**Background**
Schools and families who already own pinned building pieces and BBC micro:bit boards want a first project that does something useful at home. We need a kit for a sensing desk lamp: a child builds it, programs it, then takes it apart to build something else.

**Goals**
- Light a reading patch on the desk to at least 300 lx at its middle, with 160 mm clear under the lamp.
- Switch on by itself when the room is dim and somebody sits within 0.8 m, even sitting still.
- Report air temperature and humidity, and accept a soil probe.
- Run 5 hours lit on one charge, and charge from a 5 V USB supply. The electronics run on 5 V and take about 1 W.
- Be built and taken apart by hand, without tools.

**Constraints**
- Volume: 10,000 kits a year. Factory cost: about €25 without the micro:bit.
- Size when built, cables included: 160 mm front to back, 130 mm wide, 280 mm high. Mass: 310 g at most.
- A hand may press on the head with 10 N while the base is held. Standing free, the lamp must not tip on a 10° slope in any direction.
- A fall from a 0.75 m desk may shake the build apart, but must not crush the battery's connections.
- Toy safety rules: rechargeable cells only behind a cover that needs a tool.
- Building system to match: 8 mm hole pitch, 4.8 mm round pins, 4.8 mm cross axles with 1.8 mm webs.
- micro:bit to fit: 52 x 42 mm, 1.6 mm thick, 40-contact edge at 1.27 mm pitch. It must come out by hand, and its display and both buttons must stay usable while it is fitted.
- Indoor use on a desk.

**Design reasoning**

### What the 10 N hand does
The hand lands on top of the head, about 60 mm ahead of the post. That puts 10 x 60 = 600 N·mm into the post and 680 N·mm into the arm's root, which lies 8 mm behind the post. Lamp weight is small beside this.

### An arm locked by three pins
A single friction hinge would allow adjustment. To hold 680 N·mm on a 2.4 mm pin radius it would need about 280 N of friction, far more than a plastic pin that a child pushes home can give. So the arm is a closed triangle: root pin, brace foot and brace head.

The sides must be whole 8 mm pitches. A 3-4-5 triangle would give a level arm, but the neck frame's side holes are 16 mm apart, so root and foot can be two pitches apart, not three. A 2-4-5 triangle fits and tilts the arm 18.2° up. The brace line passes 12.2 mm from the root, so the pair of braces carries 680 / 12.2 = 56 N, or 28 N each.

### Post and foot
The post is two columns with a middle layer between them. Each column is a seven-hole beam under a nine-hole beam. A one-piece column would save the joint, but with 16 holes it is of less use in a child's next build, and the seven-hole mould also makes the braces. A five-hole beam bridges the seam with two long pins below and two above. It carries the whole 600 N·mm. At a hole, its section has about 176 mm⁴, so the stress is 600 x 3.7 / 176 = 13 MPa, low for ABS.

At the foot, two L-beams and a short link are locked together by a cross axle. A round pin there would leave a four-bar linkage that rocks. The cross section makes them one rigid strut from the rear T-connector to the column.

The rear T-connector's stem has two holes, and both heel pins pass through it. With one hole the strut would turn on its pin and pull along a line 13.3 mm from the column's foot pin, with 600 / 13.3 = 45 N. That would lift the connector with 45 x 24 / 28.8 = 38 N and pull it forward with 25 N, 8 mm ahead of its two upright pins. Prying on its rear edge, it would pull each with (38 x 11.7 - 25 x 3.9) / (2 x 3.7) = 47 N, more than the 26 N that draws it, and hold only about 5.5 N on the head.

With two holes, strut and connector are one rigid piece. The column pulls its top forward with 600 / 24 = 25 N, 28 mm above the side plate, and keeps it from sinking, 24 mm ahead of the upright pins. These carry 25 x 28 / 24 = 29 N, or 15 N each. The front T-connector keeps one hole, because two long stems would meet, so each kind needs its own mould.

### Weight low, controller upright
The controller case is 62 mm square. Lying behind the base it would reach 90 mm back from the post, and with the arm 83 mm ahead the lamp would be 173 mm long. Beside the 88 mm base it would make 150 mm of width. Both miss the limits, so it stands upright behind the post on two eye pins. There its 58 g, about 41 mm back, balances the head's 50 g, about 50 mm ahead. The battery pack lies flat between base and post.

### One cell
With 2.0 Ah or more, one 18650 cell gives 3.7 x 2.0 = 7.4 Wh. At 85% conversion and 1 W that is 6.3 hours. Three rechargeable AA cells hold about as much but weigh 81 g instead of 45 g, and would take the 280 g estimate to 316 g.

Two hairpin springs press on the cell's ends. In a 0.75 m fall the cell carries 0.045 x 9.81 x 0.75 = 0.33 J, so ribs of the shell, 65.5 mm apart, stop its rim before it flattens a spring. Four screws from below close the pack.

### Light and senses
Four 3 mm LEDs of 7 lm, run at 19 of their 20 mA, give 27 lm in a 60° beam. That suggests about 500 lx on the desk. The light sensor looks out of a tube between them and is read while they are off.

A passive infrared sensor loses a person who sits still, so presence is measured by ultrasound, with two transducers 25.4 mm apart low on the front. A humidity sensor and the soil probe's socket ride on top of the head.

All three sensor modules use the same 55.8 x 23.8 mm shell and the same core with six side holes. Only the lid and the board with its parts differ. The €25 aim decides this: separate housings would need four more moulds.

### Pins and pieces for a child's hands
Plain beams are ABS, 7.4 mm wide and 7.8 mm thick, with pockets between the holes that keep most walls between 1.1 and 1.8 mm. Pins, eye pins and axle are acetal, which springs repeatedly and slides on ABS. Each pin is a slotted tube whose lips open behind a shoulder. I estimate 18 N to push a short pin home and 26 N to draw it.

### How the pieces are made
At 10,000 kits, with 36 short pins in each, injection moulding suits all rigid plastic pieces.
- Plain beams, L-beams and link have every hole along the pull, so a two-plate mould does.
- Cross beams, T-connectors, pins, module cores and the lids with their hooks need two slides, frames and side plates four. The eye pin's bore needs one.
- Pack shell and case front need one slide each. Pack cover, case back and module shell need none.
- The micro:bit's sleeve is pressed in silicone round a loose core.
- Cell contacts are stamped from 0.3 mm spring steel and nickel plated.
- The five boards are FR4.

Cell, micro:bit, sockets, plugs, LEDs, sensors, transducers, switches and screws are bought.

### A live plug that fits no sensor port
Sensor leads have four cores and four-way plugs. The white 5 V lead has a five-way plug at the controller. Its 10.9 mm body cannot enter the 8.9 mm mouth of a sensor port. The lamp's lead runs back between the braces, through the neck frame's window, forward through the post above the splice, and back through the gap below the link. The climate and ultrasonic leads run on the far side, and the supply lead crosses to it behind the base.

### Order of assembly and service
The factory solders the boards, stacks each module into its upturned lid and snaps the shell on, and closes the pack and the controller with screws. The user pins the pack to two base frames, stacks the post from both sides and sets it on the pack. Then come the controller, the front sensor, the neck and the braces. The head is built separately, offered to the braces and pinned. The sensor leads, already plugged into their modules, are threaded and plugged into the controller last, followed by the supply lead. Four screws open the pack to change the cell, after the base frames come off and the supply lead is unplugged. The micro:bit pulls out upward.

### Check against the brief
- **Size:** met. 136 mm long (limit 160), about 115 mm wide over the cables (130), 244 mm high (280).
- **Clear height:** met against 160 mm, with 196 mm under the lamp housing and about 186 mm under the rear ends of the rails beside it.
- **Mass:** estimated 280 g; to be weighed.
- **10 N on the head:** holds by calculation; to be tested. The lower neck pins and the rear T-connector's upright pins see about 15 N each against 26 N, and up to 19 N if the hand presses the head's front end, 73 mm ahead. Before release the lamp must hold 10 N on the head in a test.
- **10° slope:** estimated 17° to the rear, from a centre of mass 23 mm inside the edge and 75 mm high; to be tested. Front and sides, 33 and 44 mm away, give 24° and 30°.
- **300 lx, switching on in the dim, 0.8 m presence, fall:** to be tested.
- **Air readings and soil probe:** sensor and socket are fitted. How far the LEDs below, at 4 x 3 x 0.019 = 0.23 W, warm the air reading must be measured.
- **5 hours, 5 V, 1 W:** 6.3 hours by calculation; to be tested. USB charging is provided; its duration is to be tested.
- **By hand:** to be tested with children. A long pin may need up to 38 N.
- **Tool-closed cell:** met, four screws.
- **Building system:** met. 8 mm pitch, 4.76 mm pins and a 4.8 mm axle with 1.8 mm webs follow it.
- **micro:bit:** fit met, by a 52.6 x 2.2 mm slot; both buttons within reach, 2.3 mm proud of the sleeve. Removal by hand isn't shown: the grip of the 40 contacts must be measured. The sleeve partly covers the display's outer LEDs, because its holes are 4.4 mm apart over LEDs 4 mm apart. The holes must move to 4 mm, and the display's legibility is to be tested.
- **Cost:** not costed; to be priced against €25 before release. Shared housings and beam moulds serve it.

Four points stay open until they are changed or the buyer, still to be asked, agrees. The display faces away from the reader; the controller would have to turn round and stand clear of the post, which would hide the display. A book in front of the low ultrasonic sensor can pass for a person; the sensor would have to sit higher. A button press of about 1.6 N can push the 280 g lamp away unless a hand steadies it. And with the base free, about 3 N on the head tips it. These two call for grippy feet and a longer base.

design.py (build123d, millimetres) builds the pieces and their assembly, and ends with product, the parts list, where each made piece names the folder of its shop programs. Its other words: bodies: what moves as one, the first standing still; joins: how the copies of a body hold; joints: a tree, each at 0 in the pose drawn; flexible: thin and springy; followers: pushed along until they touch; cables: drawn only; order: each copy with the way it comes from, and how far; show: about six seconds of the product at work; limbs: a latch, tab or flap that bends as part of its piece; yearly: how many are made in a year; spec: the ratings, loads, sizes and flows of such a product. Part 1 of 2:

FILE: design.py
"""Desk lamp of a micro:bit building kit: pinned beams, a battery pack, a cased controller and three sensor modules."""

import math

from build123d import *


# Beams and pin holes: the Technic building standard
PITCH = 8
BEAM_W, BEAM_T = 7.4, 7.8
HALF = BEAM_T / 2
HOLE_D = 4.84                                # at its narrowest; draft opens it to 4.9
BORE_D, BORE_T = 6, 0.8
CATCH = BEAM_T - BORE_T                      # from a face to the shoulder that a pin's lip springs behind
RING_R, WAIST_W, WAIST_DEPTH = 3.6, 5.2, 3   # hourglass pockets between the holes
SADDLE_L, SADDLE_W, SADDLE_DEPTH = 7, 5, 1.6  # pockets over a cross hole
AXLE_D, AXLE_WEB, AXLE_L, AXLE_PLAY = 4.8, 1.8, 23.8, 0.05
JAW_GAP = 1.7                                # a cross hole's slit: its jaws pinch one web, and the axle slides with about 9 N
FRAME_L, FRAME_W = 7 * PITCH - 0.2, 5 * PITCH - 0.2
DRAFT, CASE_DRAFT, WALL, RIB = 0.5, 1, 1.5, 1

# Friction pins, measured from the middle of the collar
PIN_D, PIN_BORE, COLLAR_D, COLLAR_T = 4.76, 3, 5.6, 1.7
PIN_REACH, LIP_FROM, LIP_RISE = 7.9, 7.15, 0.38
SLOT_W, SLOT_FROM = 2, 1.8                   # about 18 N to push a pin home and 26 N to draw it
RIDGE_R, RIDGE_CREST, RIDGE_L = 0.4, 2.46, 4.4  # friction ridges
MID_CREST = 2.44                             # lower ones on a long pin's middle layer, which has no slot to spring in
EYE_NECK = 5.9                               # eye pin: from the eye's axis to the collar

# JST PH sockets and plugs, side entry
PH_PITCH, PH_H, PH_FRONT, PH_BACK, PH_WALL, PH_DEEP, PH_PIN, PH_HEAD = 2, 4.8, 6.25, 1.35, 0.5, 5.2, 0.5, 2
PH_HOLE, PLUG_GRIP = 0.75, 0.02
CLIPPED = 0.6                                # all leads (a PH socket's are 3.4 as bought) are clipped to this under their board after soldering

# Thread-forming screws 2.2 and their bosses
SCREW_D, SCREW_HEAD_D, SCREW_HEAD_H, PILOT_D, CLEAR_D, WELL_D, BOSS_D = 2.2, 4.2, 1.8, 1.7, 2.4, 4.6, 4.8
SPIGOT_L, SPIGOT_PLAY, LEAD_IN = 1, 0.1, 0.3  # each boss stands in a seat of the piece that is screwed to it

# Sensor modules: x along, z from the back face
MOD_L, MOD_W, MOD_H, MOD_R = 55.8, 23.8, 15.8, 3
MOD_RIM, MOD_STEP, MOD_STEP_L = 9.6, 8.2, 44
MOD_SIDE_HOLES = (-2 * PITCH, 0, 2 * PITCH)
MOD_BACK_HOLES = (-PITCH, PITCH)
NOTCH_W, NOTCH_R, SILL_Z = 6.8, 0.8, 1.08
KEEL_W = 5                                   # the core's keels lie in windows of the floor
KEEL_PLAY, LEDGE_T = 0.1, 1                  # a ledge behind each keel takes the push on a pin, whose lips pass over it
GROOVE_Y, GROOVE_W, GROOVE_T = 8, 1, 0.6
HOOK_X, HOOK_W, HOOK_IN, HOOK_OUT, HOOK_BARB, HOOK_TIP, HOOK_LEDGE = 8, 4, 9.3, 10.3, 0.45, 1.7, 3.1
HOOK_PLAY = 0.15                             # under the ledge
MOD_BOARD_L, MOD_BOARD_W, MOD_BOARD_T, MOD_BOARD_Z = 52.4, 18.2, 1.2, 8
MOD_PARTS_Z = MOD_BOARD_Z + MOD_BOARD_T
MOD_SOCKET = (-21.3, 0, -90, 4)              # x, y, turn, pins
PROBE_SOCKET = (20, 0, 90, 2)
MOD_WINDOW_W, PROBE_WINDOW_W = 10.4, 9.4
DISH_D, DISH_DEPTH, DISH_WALL = 20, 2.6, 1.3
LED_D, LED_H, LED_RING, LED_PITCH = 3, 5.3, 5, 2.54  # 3 mm LEDs, whose domes stand out of the dish
LED_PLACES = [Rot(0, 0, 90 * k) * Pos(0, LED_RING) for k in range(4)]
SHADE_D, SHADE_BORE = 5.7, 3.6               # the tube round the light sensor
HUMP_L, HUMP_W, HUMP_H, VENT_W, VENT_PITCH, VENTS = 21, 18, 2.5, 1.2, 2.5, 5
HOOD_L, HOOD_W, HOOD_H = 10, 12, 0.9
DHT_LEGS = [(-12.5, 2.54 * (1.5 - k)) for k in range(4)]  # DHT11, from pin 1: the left one when its grille faces you and its legs point down
EYE_X, EYE_D, EYE_HOLE, EYE_H, EYE_EDGE = 12.7, 20.4, 13, 8, 1.8
BRIDGE_W, BRIDGE_H, MIC_PORT = 10, 3, 1.5
CAN_D, CAN_H, CAN_LIFT, CAN_LEGS = 12.7, 10, 2.8, [(-3, 3), (3, -3)]  # 400ST120 transducer, raised on its legs

# Battery pack: y along, z from its underside
PACK_L, PACK_W, PACK_H, TOWER_W = 87.8, 39.8, 31.8, 23.8
WING_X = 2 * PITCH
PACK_PINS = [(sx * WING_X, sy * y) for sx in (-1, 1) for sy in (-1, 1) for y in (PITCH, 5 * PITCH)]
PACK_SCREW_Y, PACK_SCREW_Z = 3 * PITCH, 2
PACK_SCREWS = [(sx * WING_X, sy * PACK_SCREW_Y) for sx in (-1, 1) for sy in (-1, 1)]
COVER_W, COVER_L, COVER_T = PACK_W - 2 * WALL - 0.3, PACK_L - 2 * WALL - 0.3, 1.2
TAB_X, TAB_W = 10.3, 3.2                     # the cover's tabs, in notches of the shell's rim
OUTLET_W, OUTLET_H, OUTLET_Z = 10, 5.5, 5.85
CHANNEL_W, CHANNEL_WALL = 8.4, 0.95          # the outlet's socket rises in a channel of the wall, so that its plug stands 1 proud
POWER_L, POWER_W, POWER_T, POWER_Z = 84.2, 24, 1.2, 2.4
POWER_TOP = POWER_Z + POWER_T
POWER_SOCKET = (0, CHANNEL_WALL + 0.1 + PH_FRONT - PACK_L / 2, 0, 3)
CLAMP_Y = (-30, 0, 30)                       # ribs that hold the board
CELL_D, CELL_L, CELL_NUB, CELL_Y, CELL_Z = 18.4, 65, 1.2, 2, 20.3  # 18650 cell; the bay takes flat and button tops from 64.5 to 66.8 long
CRADLE_Y, CRADLE_X, CRADLE_W, CRADLE_T, CRADLE_PLAY = (-17, 17), 6, 4.2, 1.4, 0.15
# Cell contact: a hairpin spring, 1 mm preloaded to 5 N
LEAF_T, LEAF_W, LEAF_R, LEAF_CROWN, LEAF_SLANT, LEAF_TIP = 0.3, 8, 1.2, 0.4, 7.5, 2.4
LEAF_LEAN, LEAF_FLARE = 5, 30
NECK_W, NECK_H, TAIL_X, TAIL_W = 4.4, 4, 1.3, 1  # the tails' corners bite into holes of their own width
BACKING_X, BACKING_T, BACKING_Z, RAMP_L, RAMP_H = 2.5, 1.2, 12, 2.2, 5  # the shell's ribs behind the contacts
# Ribs beside each contact stop the cell's rim in a fall, before it crushes the spring; they take a can of up to 65.3 without its button
STOP_X, STOP_GAP, STOP_SPAN, STOP_RAMP = 6, 0.5, 65.5, (1, 2)
NTC_AT, NTC_D, NTC_PITCH = (0, -13), 2.4, 2  # thermistor against the cell
USB_AT, USB_W, USB_H, CHARGE_LAMP = (-6.4, 40.4), 7.5, 2.6, (0.9, 40.7)
USB_LEGS = [(s * x, y) for s in (-1, 1) for x, y in ((3.3, 0.3), (2.7, -2))]  # its shell is soldered through the board
SWITCH_AT, SWITCH_W, SWITCH_L, SWITCH_THROW, KNOB_W = (7.3, 38.4), 5.8, 7.2, 1.5, 4.4  # push on, push off
SWITCH_LEGS = [(x, y) for x in (-2.25, 2.25) for y in (-2, 0, 2)]
PLATE_FACE, PLATE_PILOT = 1.1, 9.2
LIP_ROOM_W, LIP_ROOM_T = 5.9, 1.15           # behind each end hole of a side plate

# Controller: x across, y up, z from the parts side of its board toward the post
CASE, CASE_R, CASE_BACK, CASE_FRONT, CASE_EDGE = 62, 4, 8.1, 4.4, 1.2
POUCH_TOP, POUCH_DEPTH, POUCH_EDGE = -11.6, 13.4, 2.5
MAIN_BOARD, MAIN_T = 58, 1.6
PORT_PITCH, PORT_W, PORT_H, PORT_AT = 14.2, 11.4, 5.6, 24
PORT_Y = [(k - 1.5) * PORT_PITCH for k in range(4)]
NEAR_PORTS = [(-PORT_AT, y, -90, 4) for y in PORT_Y]
FAR_PORTS = [(PORT_AT, y, 90, 4) for y in PORT_Y[:3]]
SUPPLY_PORT, SUPPLY_W = (PORT_AT, PORT_Y[3], 90, 5), 12.6  # five ways: the lead's live end is 2 wider than any sensor port's mouth
TOP_PORT_X, TOP_PORT_W = -8, 22
TOP_PORTS = [(TOP_PORT_X + s * TOP_PORT_W / 4, PORT_AT, 180, 4) for s in (-1, 1)]
CASE_PINS = [(x, y) for x in (-2 * PITCH, 2 * PITCH) for y in (-2 * PITCH, 2 * PITCH)]
UPPER_SCREWS = [(-11.5, 9.3), (11.5, 9.3)]
LOWER_SCREWS = [(-11.5, -26.6), (11.5, -26.6)]
BOSS_TOP, WELL_FLOOR = 3.6, 4.8
HEADER_PITCH, HEADER_PINS, HEADER_Y, HEADER_WINDOW = 2.54, 12, 0.7, (33, 9.4)
HEADER_ROWS = [HEADER_Y + k * HEADER_PITCH for k in (1, 0, -1)]
HEADER_X = [(k - (HEADER_PINS - 1) / 2) * HEADER_PITCH for k in range(HEADER_PINS)]
PILOT_LAMP = (-16, -8)
BUZZER_AT = (0, -22)
KEY_AT, KEY_W, KEY_ROOT, KEY_SLIT = (9, 20.5), 3.4, 28.5, 1
KEY_T, KEY_SWITCH_H, KEY_PLAY, KEY_BEND = 0.9, 1.5, 0.2, 3
EDGE_W, EDGE_Y, EDGE_TAILS, EDGE_TAIL_L = 56.6, (-23, -13.8), -12.5, 2.4  # micro:bit edge socket, 1.27 pitch; its tails lie clear of its body
# Recesses in the front, open to the top: x from, x to, depth. One passes the reset button and a Micro-B plug of 10.6 x 8.5, one the battery socket
RECESSES, RECESS_FOOT, RECESS_WALL = [(-6.2, 12, 0.9), (11, 22.4, 1.6)], 14, 0.9

# BBC micro:bit and its sleeve, in the controller's axes
BIT_W, BIT_H, BIT_T, BIT_FOOT, BIT_FACE = 52, 42, 1.6, -20, -10.7
BIT_BACK, BIT_TOP, SLOT_PLAY = BIT_FACE + BIT_T, BIT_FOOT + BIT_H, 0.3
BUTTON_X, BUTTON_W, BUTTON_H, BUTTON_STROKE = 20.6, 6.2, 3.5, 0.25
MATRIX_Y, RESET_AT, CELL_PLUG_X, CELL_SOCKET_H = -0.4, (9.7, 18.4), 18, 5.5  # 11.65 thick over buttons and socket
SLEEVE_W, SLEEVE_TOP, SLEEVE_T, SLEEVE_WALL = 56, 23.7, 8.4, 1.2
SLEEVE_FOOT, SLEEVE_BACK = POUCH_TOP + 0.1, -CASE_FRONT - 0.1
SLEEVE_FACE = SLEEVE_BACK - SLEEVE_T
EAR_X, EAR_R, EAR_T = 19.5, 5.5, 2.4

# The build: pin triangle of the arm, in hole pitches
ROOT_TO_FOOT, ROOT_TO_HEAD, BRACE_SPAN = 2, 4, 5
ARM_ANGLE = math.degrees(math.asin((BRACE_SPAN**2 - ROOT_TO_FOOT**2 - ROOT_TO_HEAD**2) / (2 * ROOT_TO_FOOT * ROOT_TO_HEAD)))
BRACE_ANGLE = math.degrees(math.acos(ROOT_TO_HEAD * math.cos(math.radians(ARM_ANGLE)) / BRACE_SPAN))
HEAD_AT = 8 * PITCH
CORE_D, CORE_PITCH = 1.2, 1.25               # cores of the flat cables

CUT = Mode.SUBTRACT
ON_FLOOR = (Align.CENTER, Align.CENTER, Align.MIN)
BOTH = (-1, 1)


# ---------------------------------------------------------------- shared features

def row(count):
    """Places of a row of holes about its middle."""
    return [(k - (count - 1) / 2) * PITCH for k in range(count)]


def pads(z, width, height, spots=((0, 0),), radius=0):
    """A sketch of rectangles at height z."""
    with BuildSketch(Plane.XY.offset(z)) as sketch:
        with Locations(*spots):
            RectangleRounded(width, height, radius) if radius else Rectangle(width, height)
    return sketch.sketch


def discs(z, diameter, spots=((0, 0),)):
    """A sketch of circles at height z."""
    with BuildSketch(Plane.XY.offset(z)) as sketch:
        with Locations(*spots):
            Circle(diameter / 2)
    return sketch.sketch


def taper(sketch, amount, angle=DRAFT, mode=Mode.ADD):
    """A drafted extrusion that narrows away from its sketch, upward or downward."""
    faces = [f if f.normal_at().Z * amount > 0 else -f for f in sketch.faces()]
    return extrude(faces, abs(amount), taper=angle, mode=mode)


def core(diameter, length):
    """A drafted round core along z, with that diameter at its tip on z = 0."""
    return Solid.make_cone(diameter / 2, diameter / 2 + length * math.tan(math.radians(DRAFT)), length)


def edge_hole(depth):
    """A pin hole that one slide forms: it enters a face at z = 0 and narrows all the way down."""
    with BuildPart() as hole:
        with Locations((0, 0, -depth)):
            add(core(HOLE_D - 0.02, depth))
        add(Pos(0, 0, -BORE_T) * core(BORE_D, BORE_T + 0.1))
    return hole.part


def pin_hole():
    """The pin hole along z, with a counterbore at each end."""
    with BuildPart() as hole:
        for s in BOTH:
            with Locations(Rot(90 - 90 * s, 0, 0)):
                add(core(HOLE_D, HALF))
                add(Pos(0, 0, HALF - BORE_T) * core(BORE_D, BORE_T + 0.1))
    return hole.part


def waist_pocket(depth=WAIST_DEPTH):
    """The hourglass pocket between two holes of a row along x, in the upper face."""
    edge, corner = WAIST_W / 2, 0.3
    lean = math.asin((edge - corner) / (RING_R + corner))
    flat = PITCH / 2 - (RING_R + corner) * math.cos(lean)
    tip, flank = PITCH / 2 - RING_R * math.cos(lean), RING_R * math.sin(lean)
    with BuildPart() as pocket:
        with BuildSketch(Plane.XY.offset(HALF)) as outline:
            with BuildLine():
                for s in BOTH:
                    Line((-s * flat, s * edge), (s * flat, s * edge))
                    ThreePointArc((s * tip, flank), (s * (PITCH / 2 - RING_R), 0), (s * tip, -flank))
                    for t in BOTH:
                        TangentArc((s * flat, t * edge), (s * tip, t * flank), tangent=(s, 0))
            make_face()
        taper(outline.sketch, -depth)
    return pocket.part


def saddle_pocket():
    """The pocket in the upper face over a hole along y."""
    with BuildPart() as pocket:
        extrude(pads(HALF - SADDLE_DEPTH, SADDLE_L, SADDLE_W), SADDLE_DEPTH + 0.1)
        Cylinder(RING_R, PITCH, rotation=(90, 0, 0), mode=CUT)
    return pocket.part


def core_out(pocket, places):
    """Sinks the pocket into both faces at each place."""
    with Locations(*[place * Rot(flip, 0, 0) for place in places for flip in (0, 180)]):
        add(pocket, mode=CUT)


def drill(places):
    with Locations(*places):
        add(pin_hole(), mode=CUT)


def cross(diameter, web):
    """The section of a cross axle."""
    with BuildSketch() as sketch:
        Rectangle(diameter + 1, web)
        Rectangle(web, diameter + 1)
        Circle(diameter / 2, mode=Mode.INTERSECT)
        fillet([v for v in sketch.vertices() if math.hypot(v.X, v.Y) < web], 0.3)
    return sketch.sketch


def axle_hole(place):
    """A cross hole with play. Its +x arm is a slit into an open pocket, so that the walls beside it spring."""
    web = AXLE_WEB + AXLE_PLAY
    with BuildSketch() as section:
        add(cross(AXLE_D + AXLE_PLAY, web))
        with Locations((web / 2 + 0.4, 0)):
            Rectangle(AXLE_D, AXLE_D, align=(Align.MIN, Align.CENTER), mode=CUT)
        Rectangle(PITCH / 2, JAW_GAP, align=(Align.MIN, Align.CENTER))
    extrude(place * section.sketch, HALF, both=True, taper=-DRAFT, mode=CUT)
    core_out(waist_pocket(HALF), [place * Pos(PITCH / 2, 0)])


# ---------------------------------------------------------------- beams and connectors

def beam(holes):
    with BuildPart() as piece:
        with BuildSketch():
            SlotCenterToCenter((holes - 1) * PITCH, BEAM_W)
        extrude(amount=HALF, both=True, taper=DRAFT)
        drill([Pos(x, 0) for x in row(holes)])
        core_out(waist_pocket(), [Pos(x, 0) for x in row(holes - 1)])
    return piece.part


def make_beam_5():
    return beam(5)


def make_beam_7():
    return beam(7)


def make_beam_9():
    return beam(9)


def make_beam_11():
    return beam(11)


def cross_beam(holes):
    """Holes along y and z in turn; the end holes lie along y."""
    along_y = [Pos(x, 0) for x in row(holes)[::2]]
    along_z = [Pos(x, 0) for x in row(holes)[1::2]]
    with BuildPart() as piece:
        with BuildSketch(Plane.XZ):
            SlotCenterToCenter((holes - 1) * PITCH, BEAM_T)
        extrude(amount=PITCH, both=True)
        extrude(pads(0, (holes + 1) * PITCH, BEAM_T), PITCH, both=True, taper=DRAFT, mode=Mode.INTERSECT)
        drill(along_z + [place * Rot(90, 0, 0) for place in along_y])
        core_out(saddle_pocket(), along_y[1:-1] + [place * Rot(90, 0, 0) for place in along_z])
    return piece.part


def make_cross_beam_5():
    return cross_beam(5)


def make_cross_beam_9():
    return cross_beam(9)


def frame_side_holes():
    """The frame's lying holes; each place has its y pointing out of the frame."""
    return ([Rot(0, 0, turn) * Pos(x, 2 * PITCH) for turn in (0, 180) for x in row(7)[1::2]]
            + [Rot(0, 0, turn) * Pos(x, 3 * PITCH) for turn in (90, 270) for x in row(3)])


def make_frame():
    with BuildPart() as piece:
        extrude(pads(0, FRAME_L, FRAME_W, radius=HALF), HALF, both=True, taper=DRAFT)
        with BuildSketch() as window:
            RectangleRounded(FRAME_L - 2 * BEAM_T, FRAME_W - 2 * BEAM_T, 0.6)
            with Locations(*[place * Pos(0, -HALF) for place in frame_side_holes()]):
                Rectangle(BORE_D, 2 * BORE_T)  # the inner counterbores run out along the pull
        extrude(window.sketch, HALF, both=True, taper=-DRAFT, mode=CUT)
        drill([Pos(x, s * 2 * PITCH) for x in row(7)[::2] for s in BOTH])
        with Locations(*[place * Pos(0, HALF) * Rot(-90, 0, 0) for place in frame_side_holes()]):
            add(edge_hole(CATCH + 0.2), mode=CUT)
        core_out(saddle_pocket(), [place * Pos(0, 0.3) for place in frame_side_holes()])
    return piece.part


def make_l_beam():
    with BuildPart() as piece:
        with BuildSketch() as outline:
            with Locations((0, 1.5 * PITCH)):
                SlotCenterToCenter(3 * PITCH, BEAM_W, rotation=90)
            with Locations((-PITCH / 2, 0)):
                SlotCenterToCenter(PITCH, BEAM_W)
            fillet(outline.vertices().sort_by_distance((-BEAM_W / 2, BEAM_W / 2))[0], 0.6)
        extrude(amount=HALF, both=True, taper=DRAFT)
        drill([Pos(-PITCH, 0), *[Pos(0, k * PITCH) for k in range(3)]])
        axle_hole(Pos(0, 3 * PITCH) * Rot(0, 0, -90))
        core_out(waist_pocket(), [Pos(-PITCH / 2, 0), *[Pos(0, (k + 0.5) * PITCH) * Rot(0, 0, 90) for k in range(2)]])
    return piece.part


def make_axle_link():
    with BuildPart() as piece:
        with BuildSketch():
            with Locations((PITCH / 2, 0)):
                SlotCenterToCenter(PITCH, BEAM_W)
        extrude(amount=HALF, both=True, taper=DRAFT)
        drill([Pos(PITCH, 0)])
        axle_hole(Pos())
    return piece.part


def t_connector(stem):
    """Three upright holes in the bar; stem: the number of lying holes in the stem."""
    with BuildPart() as piece:
        with BuildSketch(Plane.XZ):
            with Locations((stem * PITCH / 2, 0)):
                SlotCenterToCenter(stem * PITCH, BEAM_T)
        extrude(amount=PITCH, both=True)
        extrude(pads(0, (stem + 1) * PITCH, BEAM_T, [((stem + 1) * PITCH / 2 + 1, 0)]), PITCH, both=True, taper=DRAFT, mode=Mode.INTERSECT)
        extrude(pads(0, BEAM_W, 2 * PITCH + BEAM_W, radius=2), HALF, both=True, taper=DRAFT)
        drill([*[Pos(0, y) for y in row(3)], *[Pos((k + 1) * PITCH, 0) * Rot(90, 0, 0) for k in range(stem)]])
        core_out(waist_pocket(), [*[Pos(0, y) * Rot(0, 0, 90) for y in row(2)], *[Pos((k + 1.5) * PITCH, 0) * Rot(90, 0, 0) for k in range(stem - 1)]])
    return piece.part


def make_t_connector():
    return t_connector(1)


def make_long_t_connector():
    """Both heel pins pass through its stem, so that it can't turn against the L-beams and pry its upright pins out."""
    return t_connector(2)


def make_axle():
    """Lies along z."""
    with BuildPart() as piece:
        extrude(cross(AXLE_D, AXLE_WEB), AXLE_L / 2, both=True)
        with BuildSketch(Plane.XZ) as outline:
            Rectangle(AXLE_D, AXLE_L, align=(Align.MIN, Align.CENTER))
            with Locations(*[(AXLE_D / 2, s * AXLE_L / 2) for s in BOTH]):
                Rectangle(0.8, 0.8, rotation=45, mode=CUT)
            Rectangle(AXLE_D + 0.2, AXLE_L + 1, mode=Mode.INTERSECT)
        revolve(axis=Axis.Z, mode=Mode.INTERSECT)
    return piece.part


# ---------------------------------------------------------------- pins, along x

def pin_end(layers):
    """From the collar toward +x: a slotted tube with friction ridges and two lips, ramped both ways so that a hand can draw it."""
    more, radius = (layers - 1) * PITCH, PIN_D / 2
    lip, tip = LIP_FROM + more, PIN_REACH + more
    with BuildPart() as end:
        with BuildSketch(Plane.YZ):
            Circle(radius)
        extrude(amount=lip + 0.2)
        with BuildSketch(Plane.YZ):
            Circle(COLLAR_D / 2)
        extrude(amount=COLLAR_T / 2)
        for k, crest in enumerate([MID_CREST, RIDGE_CREST][-layers:]):
            with BuildSketch(Plane.YZ.offset(k * PITCH + SLOT_FROM)):
                with PolarLocations(crest - RIDGE_R, 4, start_angle=45):
                    Circle(RIDGE_R)
            extrude(amount=RIDGE_L)
        for s in BOTH:
            with BuildSketch():
                with Locations((0, s * LIP_RISE)):
                    Polygon((lip, 0), (tip, 0), (tip, radius - 0.42), (lip + 0.25, radius), (lip, radius - 0.3), align=None)
            revolve(axis=Axis((0, s * LIP_RISE, 0), (1, 0, 0)))
        with Locations(Rot(0, 90, 0)):
            add(core(PIN_BORE, tip), mode=CUT)
        with BuildSketch():
            with Locations((tip, 0)):
                SlotOverall(2 * (PIN_REACH - SLOT_FROM), SLOT_W)
        extrude(amount=PIN_D, both=True, mode=CUT)
    return end.part


def make_short_pin():
    with BuildPart() as piece:
        add(pin_end(1))
        add(pin_end(1), rotation=(0, 0, 180))
    return piece.part


def make_long_pin():
    """Two layers toward +x, one toward -x."""
    with BuildPart() as piece:
        add(pin_end(2))
        add(pin_end(1), rotation=(0, 0, 180))
    return piece.part


def make_eye_pin():
    with BuildPart() as piece:
        extrude(discs(0, BEAM_W), HALF, both=True, taper=DRAFT)
        with BuildSketch(Plane.YZ):
            Circle(RING_R)
        extrude(amount=EYE_NECK - 0.1)
        with BuildSketch(Plane.YZ):
            Circle(COLLAR_D / 2)
        extrude(amount=EYE_NECK)
        with BuildSketch(Plane.YZ.offset(BEAM_W / 2)):
            Circle(PIN_BORE / 2)
        extrude(amount=EYE_NECK, mode=CUT)
        with Locations((EYE_NECK, 0)):
            add(pin_end(1))
        drill([Pos()])
    return piece.part


# ---------------------------------------------------------------- bought sockets, plugs and screws

def ph_pins(count):
    return [((k - (count - 1) / 2) * PH_PITCH, 0) for k in range(count)]


def seat(port, z=0):
    """Where a socket stands on its board."""
    return Pos(port[0], port[1], z) * Rot(0, 0, port[2])


def legs(*ports):
    """The holes of these sockets in their board."""
    return [tuple((seat(port) * Pos(*pin)).position)[:2] for port in ports for pin in ph_pins(port[3])]


def make_socket(count, board):
    """The origin is the middle of its legs on the board; the mouth looks toward -y. board: the thickness that its legs pass."""
    mouth = count * PH_PITCH + 0.9
    with BuildPart() as piece:
        extrude(pads(0, mouth + 2 * PH_WALL, PH_FRONT + PH_BACK, [(0, (PH_BACK - PH_FRONT) / 2)]), PH_H)
        extrude(pads(PH_WALL, mouth, PH_DEEP, [(0, PH_DEEP / 2 - PH_FRONT)]), PH_H - 2 * PH_WALL, mode=CUT)
        extrude(pads(PH_H / 2, mouth - 3, 3, [(0, 1.5 - PH_FRONT)]), PH_H, mode=CUT)  # keyway
        extrude(pads(PH_H / 2, PH_PIN, 4, [(x, PH_DEEP - PH_FRONT - 1.5) for x, _ in ph_pins(count)]), PH_PIN / 2, both=True)
        extrude(pads(0, PH_PIN, PH_PIN, ph_pins(count)), -board - CLIPPED)
    return piece.part


def make_plug(count):
    """As it sits in its socket."""
    mouth = count * PH_PITCH + 0.9
    with BuildPart() as piece:
        extrude(pads(PH_H / 2, mouth + PLUG_GRIP, PH_DEEP, [(0, PH_DEEP / 2 - PH_FRONT)]), PH_H / 2 - PH_WALL + PLUG_GRIP / 2, both=True)
        extrude(pads(PH_WALL, mouth + 0.8, PH_HEAD, [(0, -PH_FRONT - PH_HEAD / 2)]), PH_H - PH_WALL - 0.1)
        extrude(pads(PH_H / 2, mouth - 3.2, 2.8, [(0, 1.4 - PH_FRONT)]), PH_H / 2 - 0.1)  # key
        extrude(pads(PH_H / 2, PH_PIN, 4, [(x, PH_DEEP - PH_FRONT - 2) for x, _ in ph_pins(count)]), PH_PIN / 2, both=True, mode=CUT)
    return piece.part


def make_screw(length):
    with BuildPart() as piece:
        with BuildSketch(Plane.XZ):
            Polygon((0, -length), (0.2, -length), (SCREW_D / 2, 1.76 - length), (SCREW_D / 2, 0), (SCREW_HEAD_D / 2, 0),
                    (SCREW_HEAD_D / 2, 1.06), (1.4, SCREW_HEAD_H), (0, SCREW_HEAD_H), align=None)
        revolve(axis=Axis.Z)
        extrude(pads(SCREW_HEAD_H, 2.2, 0.5), -1, mode=CUT)
        extrude(pads(SCREW_HEAD_H, 0.5, 2.2), -1, mode=CUT)
    return piece.part


# ---------------------------------------------------------------- sensor modules

HOOKS = [(sx * HOOK_X, sy) for sx in BOTH for sy in BOTH]
GROOVES = [(sx * MOD_L / 2, sy * GROOVE_Y) for sx in BOTH for sy in BOTH]


def tongue(width, depth, top, bottom):
    """A drafted block with rounded lower corners: a notch in the shell, or the core's nose in it."""
    with BuildPart() as block:
        taper(pads(top, width, depth), bottom - top)
        fillet(block.edges().group_by(Axis.Z)[0].filter_by(Axis.Y), NOTCH_R)
    return block.part


def shell_room():
    """The hollow of a module's shell, with the steps and notches in its rim."""
    with BuildPart() as room:
        taper(pads(MOD_RIM, MOD_L - 2 * WALL, MOD_W - 2 * WALL, radius=MOD_R - WALL), WALL - MOD_RIM)
        extrude(pads(MOD_STEP, MOD_STEP_L, MOD_W + 4), MOD_RIM - MOD_STEP)
        with Locations(*[(x, s * MOD_W / 2) for x in MOD_SIDE_HOLES for s in BOTH]):
            add(tongue(NOTCH_W + 0.1, 4, MOD_STEP, SILL_Z))
        ledge = CORE_IN - KEEL_PLAY
        extrude(pads(0, KEEL_W + 0.1, HOOK_OUT - ledge, [(x, s * (HOOK_OUT + ledge) / 2) for x in MOD_SIDE_HOLES for s in BOTH]), LEDGE_T)
        extrude(pads(LEDGE_T, KEEL_W + 0.1, 6.4, [(x, s * (HOOK_OUT - 3.2)) for x in MOD_SIDE_HOLES for s in BOTH]), WALL - LEDGE_T)
        extrude(pads(MOD_PARTS_Z - 0.2, 6, MOD_WINDOW_W, [(-MOD_L / 2, 0)]), MOD_RIM - MOD_PARTS_Z + 0.2)
    return room.part


def hook_windows():
    """Windows in the shell's floor, under the ledges that the lid's hooks catch."""
    with BuildPart() as windows:
        taper(pads(0, HOOK_W + 0.6, 1.3, [(x, s * (HOOK_OUT - 0.1)) for x, s in HOOKS]), HOOK_LEDGE)
    return windows.part


def make_module_shell():
    backs = [(x, 0) for x in MOD_BACK_HOLES]
    with BuildPart() as piece:
        taper(pads(MOD_RIM, MOD_L, MOD_W, radius=MOD_R), -MOD_RIM)
        add(shell_room(), mode=CUT)
        taper(discs(WALL, BEAM_W, backs), CATCH - WALL)
        drill([Pos(x, y, HALF) for x, y in backs])
        add(hook_windows(), mode=CUT)
        taper(pads(0, 2 * GROOVE_T, GROOVE_W + 0.1, GROOVES), MOD_STEP, mode=CUT)
    return piece.part


CORE_IN, CORE_OUT, CORE_FACE = MOD_W / 2 - CATCH, HOOK_OUT - 0.05, MOD_W / 2 - BORE_T


def lead_room():
    """Recesses in the core's deck, under the leads of two of the lamp's LEDs."""
    with BuildPart() as room:
        taper(pads(MOD_BOARD_Z, LED_PITCH + 2.2, 2.4, [(0, s * LED_RING) for s in BOTH]), -CLIPPED - 0.2)
    return room.part


def make_module_core():
    """Six pin holes that look out through the shell's notches; its deck carries the board."""
    blocks = [(x, s) for x in MOD_SIDE_HOLES for s in BOTH]
    span = 2 * MOD_SIDE_HOLES[-1]
    with BuildPart() as piece:
        middles = [(x, s * (CORE_IN + CORE_OUT) / 2) for x, s in blocks]
        taper(pads(MOD_BOARD_Z, BEAM_W, CORE_OUT - CORE_IN, middles), WALL - MOD_BOARD_Z)
        taper(pads(MOD_BOARD_Z, KEEL_W, CORE_OUT - CORE_IN, middles), 0.1 - MOD_BOARD_Z)
        with Locations(*[(x, s * (CORE_FACE - 0.5)) for x, s in blocks]):
            add(tongue(NOTCH_W - 0.1, 1, MOD_BOARD_Z, SILL_Z + 0.02))
        extrude(pads(MOD_BOARD_Z, span, 3, [(0, s * (CORE_IN + 2)) for s in BOTH]), -WALL)
        extrude(pads(MOD_BOARD_Z, 1.6, 2 * CORE_IN + 2, [(s * (span / 2 + 2.4), 0) for s in BOTH]), -1.2)
        add(lead_room(), mode=CUT)
        with Locations(*[Pos(x, s * MOD_W / 2, HALF) * Rot(-90 * s, 0, 0) for x, s in blocks]):
            add(edge_hole(CATCH + 0.1), mode=CUT)
    return piece.part


def lid_room():
    """The hollow of a lid, with the window of its socket."""
    with BuildPart() as room:
        taper(pads(MOD_RIM, MOD_L - 2 * WALL, MOD_W - 2 * WALL, radius=MOD_R - WALL), MOD_H - WALL - MOD_RIM, CASE_DRAFT)
        taper(pads(MOD_RIM, 6, MOD_WINDOW_W, [(-MOD_L / 2, 0)]), MOD_H - WALL - MOD_RIM, CASE_DRAFT)
    return room.part


def lid_hook():
    """A hook on the lid's +y wall."""
    ceiling, ledge = MOD_H - WALL, HOOK_LEDGE - HOOK_PLAY
    with BuildPart() as hook:
        with BuildSketch(Plane.YZ):
            Polygon((HOOK_IN + 0.05, HOOK_TIP), (HOOK_OUT - 0.2, HOOK_TIP), (HOOK_OUT + HOOK_BARB, ledge - 0.3), (HOOK_OUT + HOOK_BARB, ledge), (HOOK_OUT, ledge),
                    (HOOK_OUT, MOD_STEP), (HOOK_OUT + 0.6, MOD_STEP), (HOOK_OUT + 0.6, ceiling), (HOOK_IN - 0.08, ceiling), align=None)
        extrude(amount=HOOK_W, both=True)
        taper(pads(ceiling, HOOK_W + 0.2, 6, [(0, HOOK_OUT)]), -ceiling, mode=Mode.INTERSECT)
    return hook.part


def plain_lid():
    """What the three lids share: skirt, hooks, and the ribs that hold the board down."""
    with BuildPart() as lid:
        taper(pads(MOD_RIM, MOD_L, MOD_W, radius=MOD_R), MOD_H - MOD_RIM, CASE_DRAFT)
        chamfer(lid.edges().group_by(Axis.Z)[-1], 0.6)
        add(lid_room(), mode=CUT)
        extrude(pads(MOD_STEP, MOD_STEP_L - 0.2, WALL, [(0, s * (MOD_W - WALL) / 2) for s in BOTH]), MOD_RIM - MOD_STEP)
        with Locations(*[Pos(x, 0) * Rot(0, 0, 90 - 90 * s) for x, s in HOOKS]):
            add(lid_hook())
        taper(pads(MOD_H - WALL, RIB, 3, [(x, s * (MOD_W / 2 - 2.5)) for x in (-19, 0, 19) for s in BOTH]), MOD_PARTS_Z - MOD_H + WALL)
        taper(pads(MOD_H, 2 * GROOVE_T + 0.1, GROOVE_W + 0.1, GROOVES), MOD_RIM - MOD_H, mode=CUT)
    return lid.part


def dish(wall=0):
    """The lamp's spherical dish; with a wall, its back."""
    radius = (DISH_D**2 / 4 + DISH_DEPTH**2) / (2 * DISH_DEPTH)
    with BuildPart() as cap:
        with BuildSketch(Plane.XZ):
            with Locations((0, MOD_H - DISH_DEPTH + radius)):
                Circle(radius + wall)
            Rectangle(DISH_D, MOD_H - wall, align=(Align.MIN, Align.MIN), mode=Mode.INTERSECT)
        revolve(axis=Axis.Z)
    return cap.part


def shade_bore():
    return Pos(0, 0, MOD_PARTS_Z) * core(SHADE_BORE, MOD_H - MOD_PARTS_Z)


def make_lamp_lid():
    """The LEDs stand through the dish. The sensor looks out of a tube that stands on the board and keeps their light off it."""
    with BuildPart() as piece:
        add(plain_lid())
        add(dish(DISH_WALL))
        taper(discs(MOD_H - WALL, SHADE_D), MOD_PARTS_Z - MOD_H + WALL)
        add(dish(), mode=CUT)
        add(shade_bore(), mode=CUT)
        extrude(discs(MOD_H, LED_D + 0.3, LED_PLACES), -DISH_DEPTH - DISH_WALL, mode=CUT)
    return piece.part


def climate_room():
    """The room under the hump, and the probe socket's window under the hood."""
    with BuildPart() as room:
        taper(pads(MOD_H - WALL, HUMP_L - 2 * WALL, HUMP_W - 2 * WALL, radius=0.5), HUMP_H, 10)
        taper(pads(MOD_RIM, HOOD_L, PROBE_WINDOW_W, [(MOD_L / 2 - HOOD_L / 2 + WALL, 0)]), MOD_H + HOOD_H - WALL - MOD_RIM, CASE_DRAFT)
    return room.part


def make_climate_lid():
    vents = [(k - (VENTS - 1) / 2) * VENT_PITCH for k in range(VENTS)]
    with BuildPart() as piece:
        add(plain_lid())
        taper(pads(MOD_H, HUMP_L, HUMP_W, radius=1.8), HUMP_H, 10)
        fillet(piece.edges().group_by(Axis.Z)[-1], 1.2)
        taper(pads(MOD_H - 0.7, HOOD_L, HOOD_W, [(MOD_L / 2 - HOOD_L / 2 - 0.15, 0)], 0.8), HOOD_H + 0.7, 10)
        add(climate_room(), mode=CUT)
        extrude(pads(MOD_H + 0.2, VENT_W, 6, [(x, s * 7.2) for x in vents for s in BOTH]), HUMP_H, mode=CUT)
        extrude(pads(MOD_H + 0.2, VENT_W, VENT_W, [(x, y) for x in vents for y in (-2.4, 0, 2.4)]), HUMP_H, mode=CUT)
    return piece.part


EYES = [(s * EYE_X, 0) for s in BOTH]


def eye_room():
    with BuildPart() as room:
        taper(discs(MOD_H - WALL, EYE_D - 2 * WALL, EYES), EYE_H, 3)
        taper(pads(MOD_H - WALL, 2 * EYE_X, BRIDGE_W - 2 * WALL), BRIDGE_H, 3)
    return room.part


def make_sonar_lid():
    with BuildPart() as piece:
        add(plain_lid())
        taper(discs(MOD_H, EYE_D, EYES), EYE_H, 3)
        fillet(piece.edges().group_by(Axis.Z)[-1], EYE_EDGE)
        taper(pads(MOD_H, 2 * EYE_X, BRIDGE_W), BRIDGE_H, 3)  # between the eyes, over the microphone
        add(eye_room(), mode=CUT)
        extrude(discs(MOD_H + EYE_H, EYE_HOLE, EYES), -WALL, mode=CUT)
        extrude(discs(MOD_H + BRIDGE_H, MIC_PORT), -WALL, mode=CUT)
    return piece.part


def module_board(ports, holes=(), hole_d=1):
    with BuildPart() as piece:
        extrude(pads(0, MOD_BOARD_L, MOD_BOARD_W, radius=1), MOD_BOARD_T)
        extrude(discs(0, PH_HOLE, legs(*ports)), MOD_BOARD_T, mode=CUT)
        if holes:
            extrude(discs(0, hole_d, holes), MOD_BOARD_T, mode=CUT)
    return piece.part


def make_lamp_board():
    return module_board([MOD_SOCKET], [place * Pos(s * LED_PITCH / 2, 0) for place in LED_PLACES for s in BOTH], 0.9)


def make_climate_board():
    return module_board([MOD_SOCKET, PROBE_SOCKET], DHT_LEGS, 0.8)


def make_sonar_board():
    return module_board([MOD_SOCKET], [(x + u, y + v) for x, y in EYES for u, v in CAN_LEGS])


def make_led():
    with BuildPart() as piece:
        extrude(discs(0, LED_D), LED_H)
        fillet(piece.edges().group_by(Axis.Z)[-1], LED_D / 2 - 0.1)
        extrude(discs(0, LED_D + 0.8), 1)
        extrude(pads(0, 0.5, 0.5, [(s * LED_PITCH / 2, 0) for s in BOTH]), -MOD_BOARD_T - CLIPPED)
    return piece.part


def make_light_sensor():
    with BuildPart() as piece:
        extrude(pads(0, 2, 1.3), 0.8)
    return piece.part


def make_microphone():
    with BuildPart() as piece:
        extrude(discs(0, 4), 1.3)
        extrude(discs(1.3, 0.8), -0.3, mode=CUT)
    return piece.part


def make_humidity_sensor():
    """Lies on its back, with its legs bent down."""
    with BuildPart() as piece:
        extrude(pads(0, 15.5, 12), 5.5)
        extrude(pads(5.5, 1.6, 1.6, [(x, y) for x in (-4.5, -1.5, 1.5, 4.5) for y in (-3, 0, 3)]), -1, mode=CUT)
        extrude(pads(0, 5.5, 0.5, [(x + 2.5, y) for x, y in DHT_LEGS]), 0.5)
        extrude(pads(0, 0.5, 0.5, DHT_LEGS), -MOD_BOARD_T - CLIPPED)
    return piece.part


def make_transducer():
    with BuildPart() as piece:
        extrude(discs(CAN_LIFT, CAN_D), CAN_H)
        chamfer(piece.edges().group_by(Axis.Z)[-1], 0.5)
        extrude(discs(CAN_LIFT + CAN_H, CAN_D - 2), -3, mode=CUT)
        with Locations((0, 0, CAN_LIFT + CAN_H - 3)):
            Cone(2, 3.5, 2, align=ON_FLOOR)
        extrude(discs(CAN_LIFT, 0.8, CAN_LEGS), -CAN_LIFT - MOD_BOARD_T - CLIPPED)
    return piece.part


# ---------------------------------------------------------------- battery pack

TABS = [(s * TAB_X, -PACK_L / 2) for s in BOTH]
# For the charging socket, which the wall holds down, its lamp, and the switch's knob: x, width, height over the board
END_NOTCHES = [(USB_AT[0], USB_W + 0.3, USB_H + 0.1), (CHARGE_LAMP[0], 2.4, 1.5), (SWITCH_AT[0], KNOB_W + 0.4, (SWITCH_W + KNOB_W) / 2 + 0.2)]
LEAF_MID = LEAF_R + LEAF_T / 2
LEAF_BACK = CELL_Z - POWER_TOP + LEAF_SLANT * math.cos(math.radians(LEAF_LEAN))  # the crest meets the middle of the cell's end
LEAF_REACH = 2 * LEAF_MID + LEAF_CROWN + LEAF_SLANT * math.sin(math.radians(LEAF_LEAN)) + LEAF_T / 2
LEAF_Y = [CELL_Y + s * (CELL_L / 2 + LEAF_REACH - 0.03) for s in BOTH]
TAILS = [(s * TAIL_X, y) for y in LEAF_Y for s in BOTH]
STOP_Y = [CELL_Y - CELL_L / 2 - STOP_GAP + span for span in (0, STOP_SPAN)]


def pack_room():
    """The hollow of the pack's shell, with the notches in its rim."""
    with BuildPart() as room:
        taper(pads(0, PACK_W - 2 * WALL, PACK_L - 2 * WALL, radius=HALF - WALL), BEAM_T - WALL)
        taper(pads(0, TOWER_W - 2 * WALL, PACK_L - 2 * WALL), PACK_H - WALL)
        extrude(pads(0, TAB_W + 0.3, 6, TABS), COVER_T + 0.1)
        taper(pads(0, CHANNEL_W, 4, [(0, CHANNEL_WALL + 2 - PACK_L / 2)]), OUTLET_Z)
        for x, width, height in END_NOTCHES:
            taper(pads(0, width, 6, [(x, PACK_L / 2)]), POWER_TOP + height)
    return room.part


def end_ribs(face, s, x, ramp_l, ramp_h):
    """Two ribs from an end wall to a contact's back or the cell's rim; their ramps lead it in as the shell closes."""
    wall, top = s * (PACK_L / 2 - 1), PACK_H - WALL
    with BuildPart() as ribs:
        taper(pads(top, BACKING_T, abs(wall - face), [(k * x, (wall + face) / 2) for k in BOTH]), BACKING_Z - top)
        with BuildSketch(Plane.YZ):
            Polygon(*[(face, BACKING_Z), (face + s * ramp_l, BACKING_Z), (face, BACKING_Z + ramp_h)][::s], align=None)
        extrude(amount=LEAF_W, both=True, mode=CUT)
    return ribs.part


def make_pack_shell():
    ceiling = BEAM_T - WALL
    with BuildPart() as piece:
        taper(pads(0, TOWER_W, PACK_L), PACK_H)
        fillet(piece.edges().filter_by(lambda edge: edge.center().Z > 1), 0.8)
        taper(pads(0, PACK_W, PACK_L, radius=HALF), BEAM_T)
        add(pack_room(), mode=CUT)
        # pin holes for the base, and the screws' bosses
        taper(discs(ceiling, BEAM_W, PACK_PINS), -ceiling)
        drill([Pos(x, y, HALF) for x, y in PACK_PINS])
        taper(pads(ceiling, BOSS_D + 1.8, BOSS_D + 1.8, PACK_SCREWS, 1), PACK_SCREW_Z + COVER_T - ceiling)
        taper(discs(BEAM_T, BOSS_D + SPIGOT_PLAY, PACK_SCREWS), -SPIGOT_L, mode=CUT)  # seats of the side plates' feet
        extrude(discs(0, CLEAR_D, PACK_SCREWS), BEAM_T, mode=CUT)
        # ribs on the board, and the upper half of the cell's cradle
        extrude(pads(ceiling, 8, RIB, [(s * (TOWER_W / 2 + 2.8), y) for s in BOTH for y in CLAMP_Y]), POWER_TOP - ceiling)
        taper(pads(PACK_H - WALL, TOWER_W - 2, RIB + 0.1, [(0, y) for y in CRADLE_Y]), CELL_Z + 3 - PACK_H + WALL)
        with Locations((0, 0, CELL_Z)):
            Cylinder(CELL_D / 2 + CRADLE_PLAY, CELL_L, rotation=(90, 0, 0), mode=CUT)
        for s, y, stop in zip(BOTH, LEAF_Y, STOP_Y):
            add(end_ribs(y + s * LEAF_T / 2, s, BACKING_X, RAMP_L, RAMP_H))
            add(end_ribs(stop, s, STOP_X, *STOP_RAMP))
        with BuildSketch(Plane.XZ.offset(PACK_L / 2 + 1)):
            with Locations((0, OUTLET_Z)):
                Rectangle(OUTLET_W, OUTLET_H)
        extrude(amount=-WALL - 1.5, mode=CUT)
    return piece.part


def cover_wells():
    """Room for the screws' heads, open to the cover's edge."""
    with BuildPart() as wells:
        extrude(pads(0, 2 * WELL_D, WELL_D, [(x + math.copysign(WELL_D / 2, x), y) for x, y in PACK_SCREWS], 2), PACK_SCREW_Z)
    return wells.part


def make_pack_cover():
    with BuildPart() as piece:
        extrude(pads(0, COVER_W, COVER_L), COVER_T)
        extrude(pads(0, 2 * PITCH, BEAM_T, [(x + math.copysign(4.1, x), y) for x, y in PACK_PINS], 1), COVER_T, mode=CUT)
        extrude(pads(0, TAB_W, 2, [(x, y - math.copysign(1.7, y)) for x, y in TABS]), COVER_T)
        extrude(pads(0, CHANNEL_W - 0.3, 2, [(0, CHANNEL_WALL + 1.15 - PACK_L / 2)]), COVER_T)
        for x, notch, _ in END_NOTCHES:
            extrude(pads(0, notch - 0.3, 3, [(x, PACK_L / 2 - 1.6)]), COVER_T)
            extrude(pads(COVER_T, notch - 0.3, 1.4, [(x, PACK_L / 2 - 0.8)]), POWER_TOP - 0.2 - COVER_T)
        extrude(pads(COVER_T, 5.8, WELL_D + 2 * COVER_T, [(math.copysign(COVER_W / 2 - 2.9, x), y) for x, y in PACK_SCREWS], 0.5), PACK_SCREW_Z)
        add(cover_wells(), mode=CUT)
        extrude(discs(0, CLEAR_D, PACK_SCREWS), BEAM_T, mode=CUT)
        # ribs under the board, and the lower half of the cell's cradle
        extrude(pads(COVER_T, 5, RIB, [(s * (POWER_W / 2 - 2.5), y) for s in BOTH for y in CLAMP_Y]), POWER_Z - COVER_T)
        taper(pads(COVER_T, CRADLE_W, CRADLE_T, [(s * (CRADLE_X + CRADLE_W / 2), y) for s in BOTH for y in CRADLE_Y]), CELL_Z - 4 - COVER_T)
        with Locations((0, 0, CELL_Z)):
            Cylinder(CELL_D / 2 + CRADLE_PLAY, CELL_L, rotation=(90, 0, 0), mode=CUT)
    return piece.part


PLATE_H, LUG_L = 2 * PITCH + BEAM_T, 9
FOOT_END = PLATE_H / 2 + 0.2 + SPIGOT_L
PLATE_EARS = [(sx * 4 * PITCH, sy * PITCH) for sx in BOTH for sy in BOTH]
PLATE_HOLES = [(x, -PITCH) for x in MOD_BACK_HOLES]


def lip_room():
    """A slit from a side plate's back, round at its end: the lips of a pin along x spring out in it."""
    with BuildPart() as slit:
        taper(pads(-HALF, LIP_ROOM_T, LIP_ROOM_W), HALF + LIP_ROOM_W / 2 - 0.05)
        fillet(slit.edges().group_by(Axis.Z)[-1].filter_by(Axis.X), LIP_ROOM_W / 2 - 0.2)
    return slit.part


def plate_room():
    """The pockets in a side plate's back; the lips of the upper pins end in the long one, those of the end pins in slits."""
    top, bottom = PLATE_H / 2 - CATCH, WALL - PLATE_H / 2
    with BuildPart() as room:
        taper(pads(-HALF, 6 * PITCH + 5.8, top - bottom, [(0, (top + bottom) / 2)], 0.5), BEAM_T - PLATE_FACE)
        taper(pads(-HALF, 5.6, PITCH - 1, [(s * 4 * PITCH, 0) for s in BOTH], 0.5), BEAM_T - WALL)
        taper(pads(-HALF, 7 * PITCH, 8, [(0, -PITCH / 2)], 0.5), BEAM_T - PLATE_FACE)
        taper(discs(HALF, BEAM_W, PLATE_HOLES), -BEAM_T, mode=CUT)
        taper(pads(HALF, BOSS_D, 11, [(s * PACK_SCREW_Y, -PITCH) for s in BOTH], 0.5), -HALF - BOSS_D / 2, mode=CUT)
        with Locations(*[(s * (PACK_L / 2 - CATCH + 0.05 - LIP_ROOM_T / 2), y) for s in BOTH for y in row(3)]):
            add(lip_room())
    return room.part


def make_side_plate():
    """x along, y up, the outer face toward +z."""
    with BuildPart() as piece:
        for outline in (pads(0, 6 * PITCH + BEAM_T, PLATE_H), discs(0, BEAM_W, PLATE_EARS),
                        pads(0, 8 * PITCH, PLATE_H - 4), pads(0, PACK_L - 2 * LUG_L + 1, 2 * PITCH - 1)):
            extrude(outline, HALF, both=True, taper=DRAFT)
        with BuildSketch(Plane.YZ.offset(PACK_L / 2 - LUG_L), Plane.YZ.offset(-PACK_L / 2)):
            SlotOverall(PLATE_H, BEAM_T - 0.2)
        extrude(amount=LUG_L)
        with BuildSketch(Plane.XZ.offset(FOOT_END)):  # feet, in seats of the pack's wings
            with Locations(*[(s * PACK_SCREW_Y, 0) for s in BOTH]):
                Circle(BOSS_D / 2)
        extrude(amount=-SPIGOT_L - 0.7)
        add(plate_room(), mode=CUT)
        drill([Pos(x, y) for x, y in PLATE_EARS + PLATE_HOLES])
        extrude(pads(HALF, 5, 7, [(s * 4 * PITCH, 0) for s in BOTH], 0.5), -0.3, mode=CUT)
        # seven holes in the upper edge, three in each end
        upper = Pos(0, PITCH) * Rot(-90, 0, 0)
        ends = [Rot(0, 90 * s, 0) * Pos(0, 0, 5 * PITCH) for s in BOTH]
        with Locations(*[upper * Pos(x, 0, HALF) for x in row(7)], *[end * Pos(0, y, HALF) for end in ends for y in row(3)]):
            add(edge_hole(CATCH + 0.2), mode=CUT)
        with Locations(*[upper * Pos(x, 0) for x in row(6)], *[end * Pos(0, y) * Rot(0, 0, 90) for end in ends for y in row(2)]):
            add(waist_pocket(), mode=CUT)
        with Locations(*[Pos(s * PACK_SCREW_Y, -FOOT_END) * Rot(90, 0, 0) for s in BOTH]):
            add(Pos(0, 0, -PLATE_PILOT) * core(PILOT_D - 0.05, PLATE_PILOT), mode=CUT)
        chamfer(piece.faces().group_by(Axis.Y)[0].edges(), LEAD_IN)
    return piece.part


NTC_LEGS = [(s * NTC_PITCH / 2, 0) for s in BOTH]
POST_NOTCH = (2 * (POWER_W / 2 - CRADLE_X + 0.3), CRADLE_T + 0.4)


def around(origin, spots):
    return [(origin[0] + x, origin[1] + y) for x, y in spots]

def make_power_board():
    with BuildPart() as piece:
        extrude(pads(0, POWER_W, POWER_L, radius=1), POWER_T)
        extrude(pads(0, *POST_NOTCH, [(s * POWER_W / 2, y) for s in BOTH for y in CRADLE_Y], 0.6), POWER_T, mode=CUT)
        extrude(discs(0, PH_HOLE, legs(POWER_SOCKET) + around(SWITCH_AT, SWITCH_LEGS) + around(NTC_AT, NTC_LEGS)), POWER_T, mode=CUT)
        extrude(discs(0, TAIL_W, TAILS + around(USB_AT, USB_LEGS)), POWER_T, mode=CUT)
    return piece.part


LEAF_BENDS = ((90, LEAF_CROWN), (90 - LEAF_LEAN, LEAF_SLANT), (LEAF_FLARE, LEAF_TIP))  # each with the straight run after it


def make_cell_contact():
    """Its back stands on z = 0; the leaf folds over toward +y and hangs down in front of it."""
    with BuildPart() as piece:
        with BuildSketch(Plane.YZ):
            with BuildLine():
                path = Line((0, NECK_H), (0, LEAF_BACK))
                for turn, run in LEAF_BENDS:
                    path = JernArc(path @ 1, path % 1, LEAF_MID, -turn)
                    path = Line(path @ 1, path @ 1 + (path % 1) * run)
            trace(line_width=LEAF_T)
        extrude(amount=LEAF_W / 2, both=True)
        extrude(pads(0, NECK_W, LEAF_T), NECK_H)
        extrude(pads(0, TAIL_W, LEAF_T, [(s * TAIL_X, 0) for s in BOTH]), -POWER_T - CLIPPED)
    return piece.part


def make_cell():
    with BuildPart() as piece:
        extrude(discs(0, CELL_D), CELL_L - CELL_NUB)
        chamfer(piece.edges().filter_by(GeomType.CIRCLE), 0.45)
        extrude(discs(CELL_L - CELL_NUB, 6.6), CELL_NUB)
    return piece.part


def make_thermistor():
    """A bead on two leads, which hold it against the cell's underside."""
    bead = CELL_Z - CELL_D / 2 - NTC_D / 2 - POWER_TOP
    with BuildPart() as piece:
        with Locations((0, 0, bead)):
            Sphere(NTC_D / 2)
        extrude(discs(bead, 0.35, NTC_LEGS), -bead - POWER_T - CLIPPED)
    return piece.part


def make_usb_socket():
    """Micro-USB B; the mouth looks toward +y."""
    with BuildPart() as piece:
        extrude(pads(0, USB_W, 5.6, [(0, 0.4)]), USB_H)
        extrude(pads(0.35, 6.9, 4, [(0, 1.2)]), 1.9, mode=CUT)
        extrude(pads(1.3, 5, 3.6, [(0, 0.8)]), 0.6)
    return piece.part


def make_charging_socket():
    with BuildPart() as piece:
        add(make_usb_socket())
        extrude(pads(0, 0.3, 0.8, USB_LEGS), -POWER_T - CLIPPED)
    return piece.part


SWITCH_FACE = Plane((0, SWITCH_L / 2, SWITCH_W / 2), (1, 0, 0), (0, 1, 0))


def make_switch_body():
    with BuildPart() as piece:
        extrude(pads(0, SWITCH_W, SWITCH_L), SWITCH_W)
        extrude(SWITCH_FACE * pads(0, 2.5, 2.5), -2.5 - SWITCH_THROW, mode=CUT)
        extrude(pads(0, PH_PIN, 0.3, SWITCH_LEGS), -POWER_T - CLIPPED)
    return piece.part


def make_switch_slider():
    """Stem and knob, as they stand when it is off."""
    with BuildPart() as piece:
        extrude(SWITCH_FACE * pads(-2.5, 2.4, 2.4), 2.7 + SWITCH_THROW)
        extrude(SWITCH_FACE * pads(0.2 + SWITCH_THROW, KNOB_W, KNOB_W, radius=0.6), 3.5)
    return piece.part


# ---------------------------------------------------------------- controller

CASE_IN = CASE - 2 * WALL
CASE_RIBS = [(sx * (CASE_IN / 2 - 1), k * PORT_PITCH) for sx in BOTH for k in (-1, 0, 1)]


def back_room():
    """The hollow of the case's back, with the sockets' notches and the thinned wall of the key."""
    with BuildPart() as room:
        taper(pads(0, CASE_IN, CASE_IN, radius=CASE_R - WALL), CASE_BACK - WALL, CASE_DRAFT)
        taper(pads(0, 6, PORT_W, [(s * CASE / 2, y) for s in BOTH for y in PORT_Y]), PORT_H, CASE_DRAFT)
        taper(pads(0, 6, SUPPLY_W, [(CASE / 2, SUPPLY_PORT[1])]), PORT_H, CASE_DRAFT)
        taper(pads(0, TOP_PORT_W, 6, [(TOP_PORT_X, CASE / 2)]), PORT_H, CASE_DRAFT)
        taper(pads(CASE_BACK - WALL, KEY_W + 3 * KEY_SLIT, 12.2, [(KEY_AT[0], KEY_ROOT - 5.4)], 1), WALL - KEY_T, 10)
    return room.part


def screw_wells():
    with BuildPart() as wells:
        taper(discs(CASE_BACK, WELL_D + 0.1, UPPER_SCREWS + LOWER_SCREWS), WELL_FLOOR - CASE_BACK)
    return wells.part


def make_case_back():
    ceiling, screws = CASE_BACK - WALL, UPPER_SCREWS + LOWER_SCREWS
    with BuildPart() as piece:
        taper(pads(0, CASE, CASE, radius=CASE_R), CASE_BACK, CASE_DRAFT)
        fillet(piece.edges().group_by(Axis.Z)[-1], CASE_EDGE)
        add(back_room(), mode=CUT)
        taper(discs(ceiling, BEAM_W - 0.2, CASE_PINS), CASE_BACK - CATCH - ceiling)
        drill([Pos(x, y, CASE_BACK - HALF) for x, y in CASE_PINS])
        taper(discs(ceiling, WELL_D + 2.2, screws), BOSS_TOP - SPIGOT_L - ceiling)
        taper(discs(BOSS_TOP - SPIGOT_L, BOSS_D, screws), SPIGOT_L, mode=CUT)  # seats of the front's drafted bosses
        taper(discs(BOSS_TOP - SPIGOT_L, BOSS_D + 2 * LEAD_IN, screws), 2 * LEAD_IN, 45, mode=CUT)
        add(screw_wells(), mode=CUT)
        extrude(discs(BOSS_TOP, CLEAR_D, screws), WALL, mode=CUT)
        taper(pads(ceiling, 3, RIB + 0.1, CASE_RIBS), -ceiling)
        # windows of the header, the pilot lamp and the buzzer
        extrude(pads(ceiling, *HEADER_WINDOW, [(0, HEADER_Y)], 1), WALL, mode=CUT)
        extrude(pads(ceiling, 4.5, 4.5, [PILOT_LAMP], 0.4), WALL, mode=CUT)
        extrude(discs(ceiling, 1.5, [(BUZZER_AT[0] + 3 * k, BUZZER_AT[1]) for k in (-1, 0, 1)]), WALL, mode=CUT)
        # the key: a tab that bends, with a peg down to its switch
        with BuildSketch(Plane.XY.offset(ceiling)):
            with Locations((KEY_AT[0], KEY_ROOT)):
                SlotCenterToCenter(2 * (KEY_ROOT - KEY_AT[1]), KEY_W + 2 * KEY_SLIT, rotation=90)
                SlotCenterToCenter(2 * (KEY_ROOT - KEY_AT[1]), KEY_W, rotation=90, mode=CUT)
                Rectangle(CASE, CASE, align=(Align.CENTER, Align.MIN), mode=CUT)
        extrude(amount=WALL, mode=CUT)
        taper(discs(CASE_BACK - KEY_T, 2, [KEY_AT]), KEY_SWITCH_H + KEY_PLAY + KEY_T - CASE_BACK, CASE_DRAFT)
    return piece.part


def below(y, z, size, radius):
    """The case's outline at height z, up to y."""
    with BuildSketch(Plane.XY.offset(z)) as sketch:
        RectangleRounded(size, size, radius)
        with Locations((0, y)):
            Rectangle(2 * size, size, align=(Align.CENTER, Align.MIN), mode=CUT)
    return sketch.sketch


def recess(left, right, wall=0):
    """The outline of a recess on the front's face; with a wall, that of its back."""
    foot, top = RECESS_FOOT - wall, CASE / 2 + 1
    return pads(-CASE_FRONT, right - left + 2 * wall, top - foot, [((left + right) / 2, (top + foot) / 2)], 0.5)


def front_room():
    """The hollow of the case's front, with the pouch for the edge socket."""
    with BuildPart() as room:
        taper(pads(0, CASE_IN, CASE_IN, radius=CASE_R - WALL), WALL - CASE_FRONT, CASE_DRAFT)
        taper(below(POUCH_TOP - WALL, 0, CASE_IN, CASE_R - WALL), WALL - POUCH_DEPTH, CASE_DRAFT)
        fillet(room.edges().group_by(Axis.Z)[0].filter_by(lambda edge: edge.center().Y < POUCH_TOP - WALL - 1), POUCH_EDGE - WALL)
        for left, right, depth in RECESSES:
            extrude(recess(left, right, RECESS_WALL), depth + RECESS_WALL, mode=CUT)
    return room.part
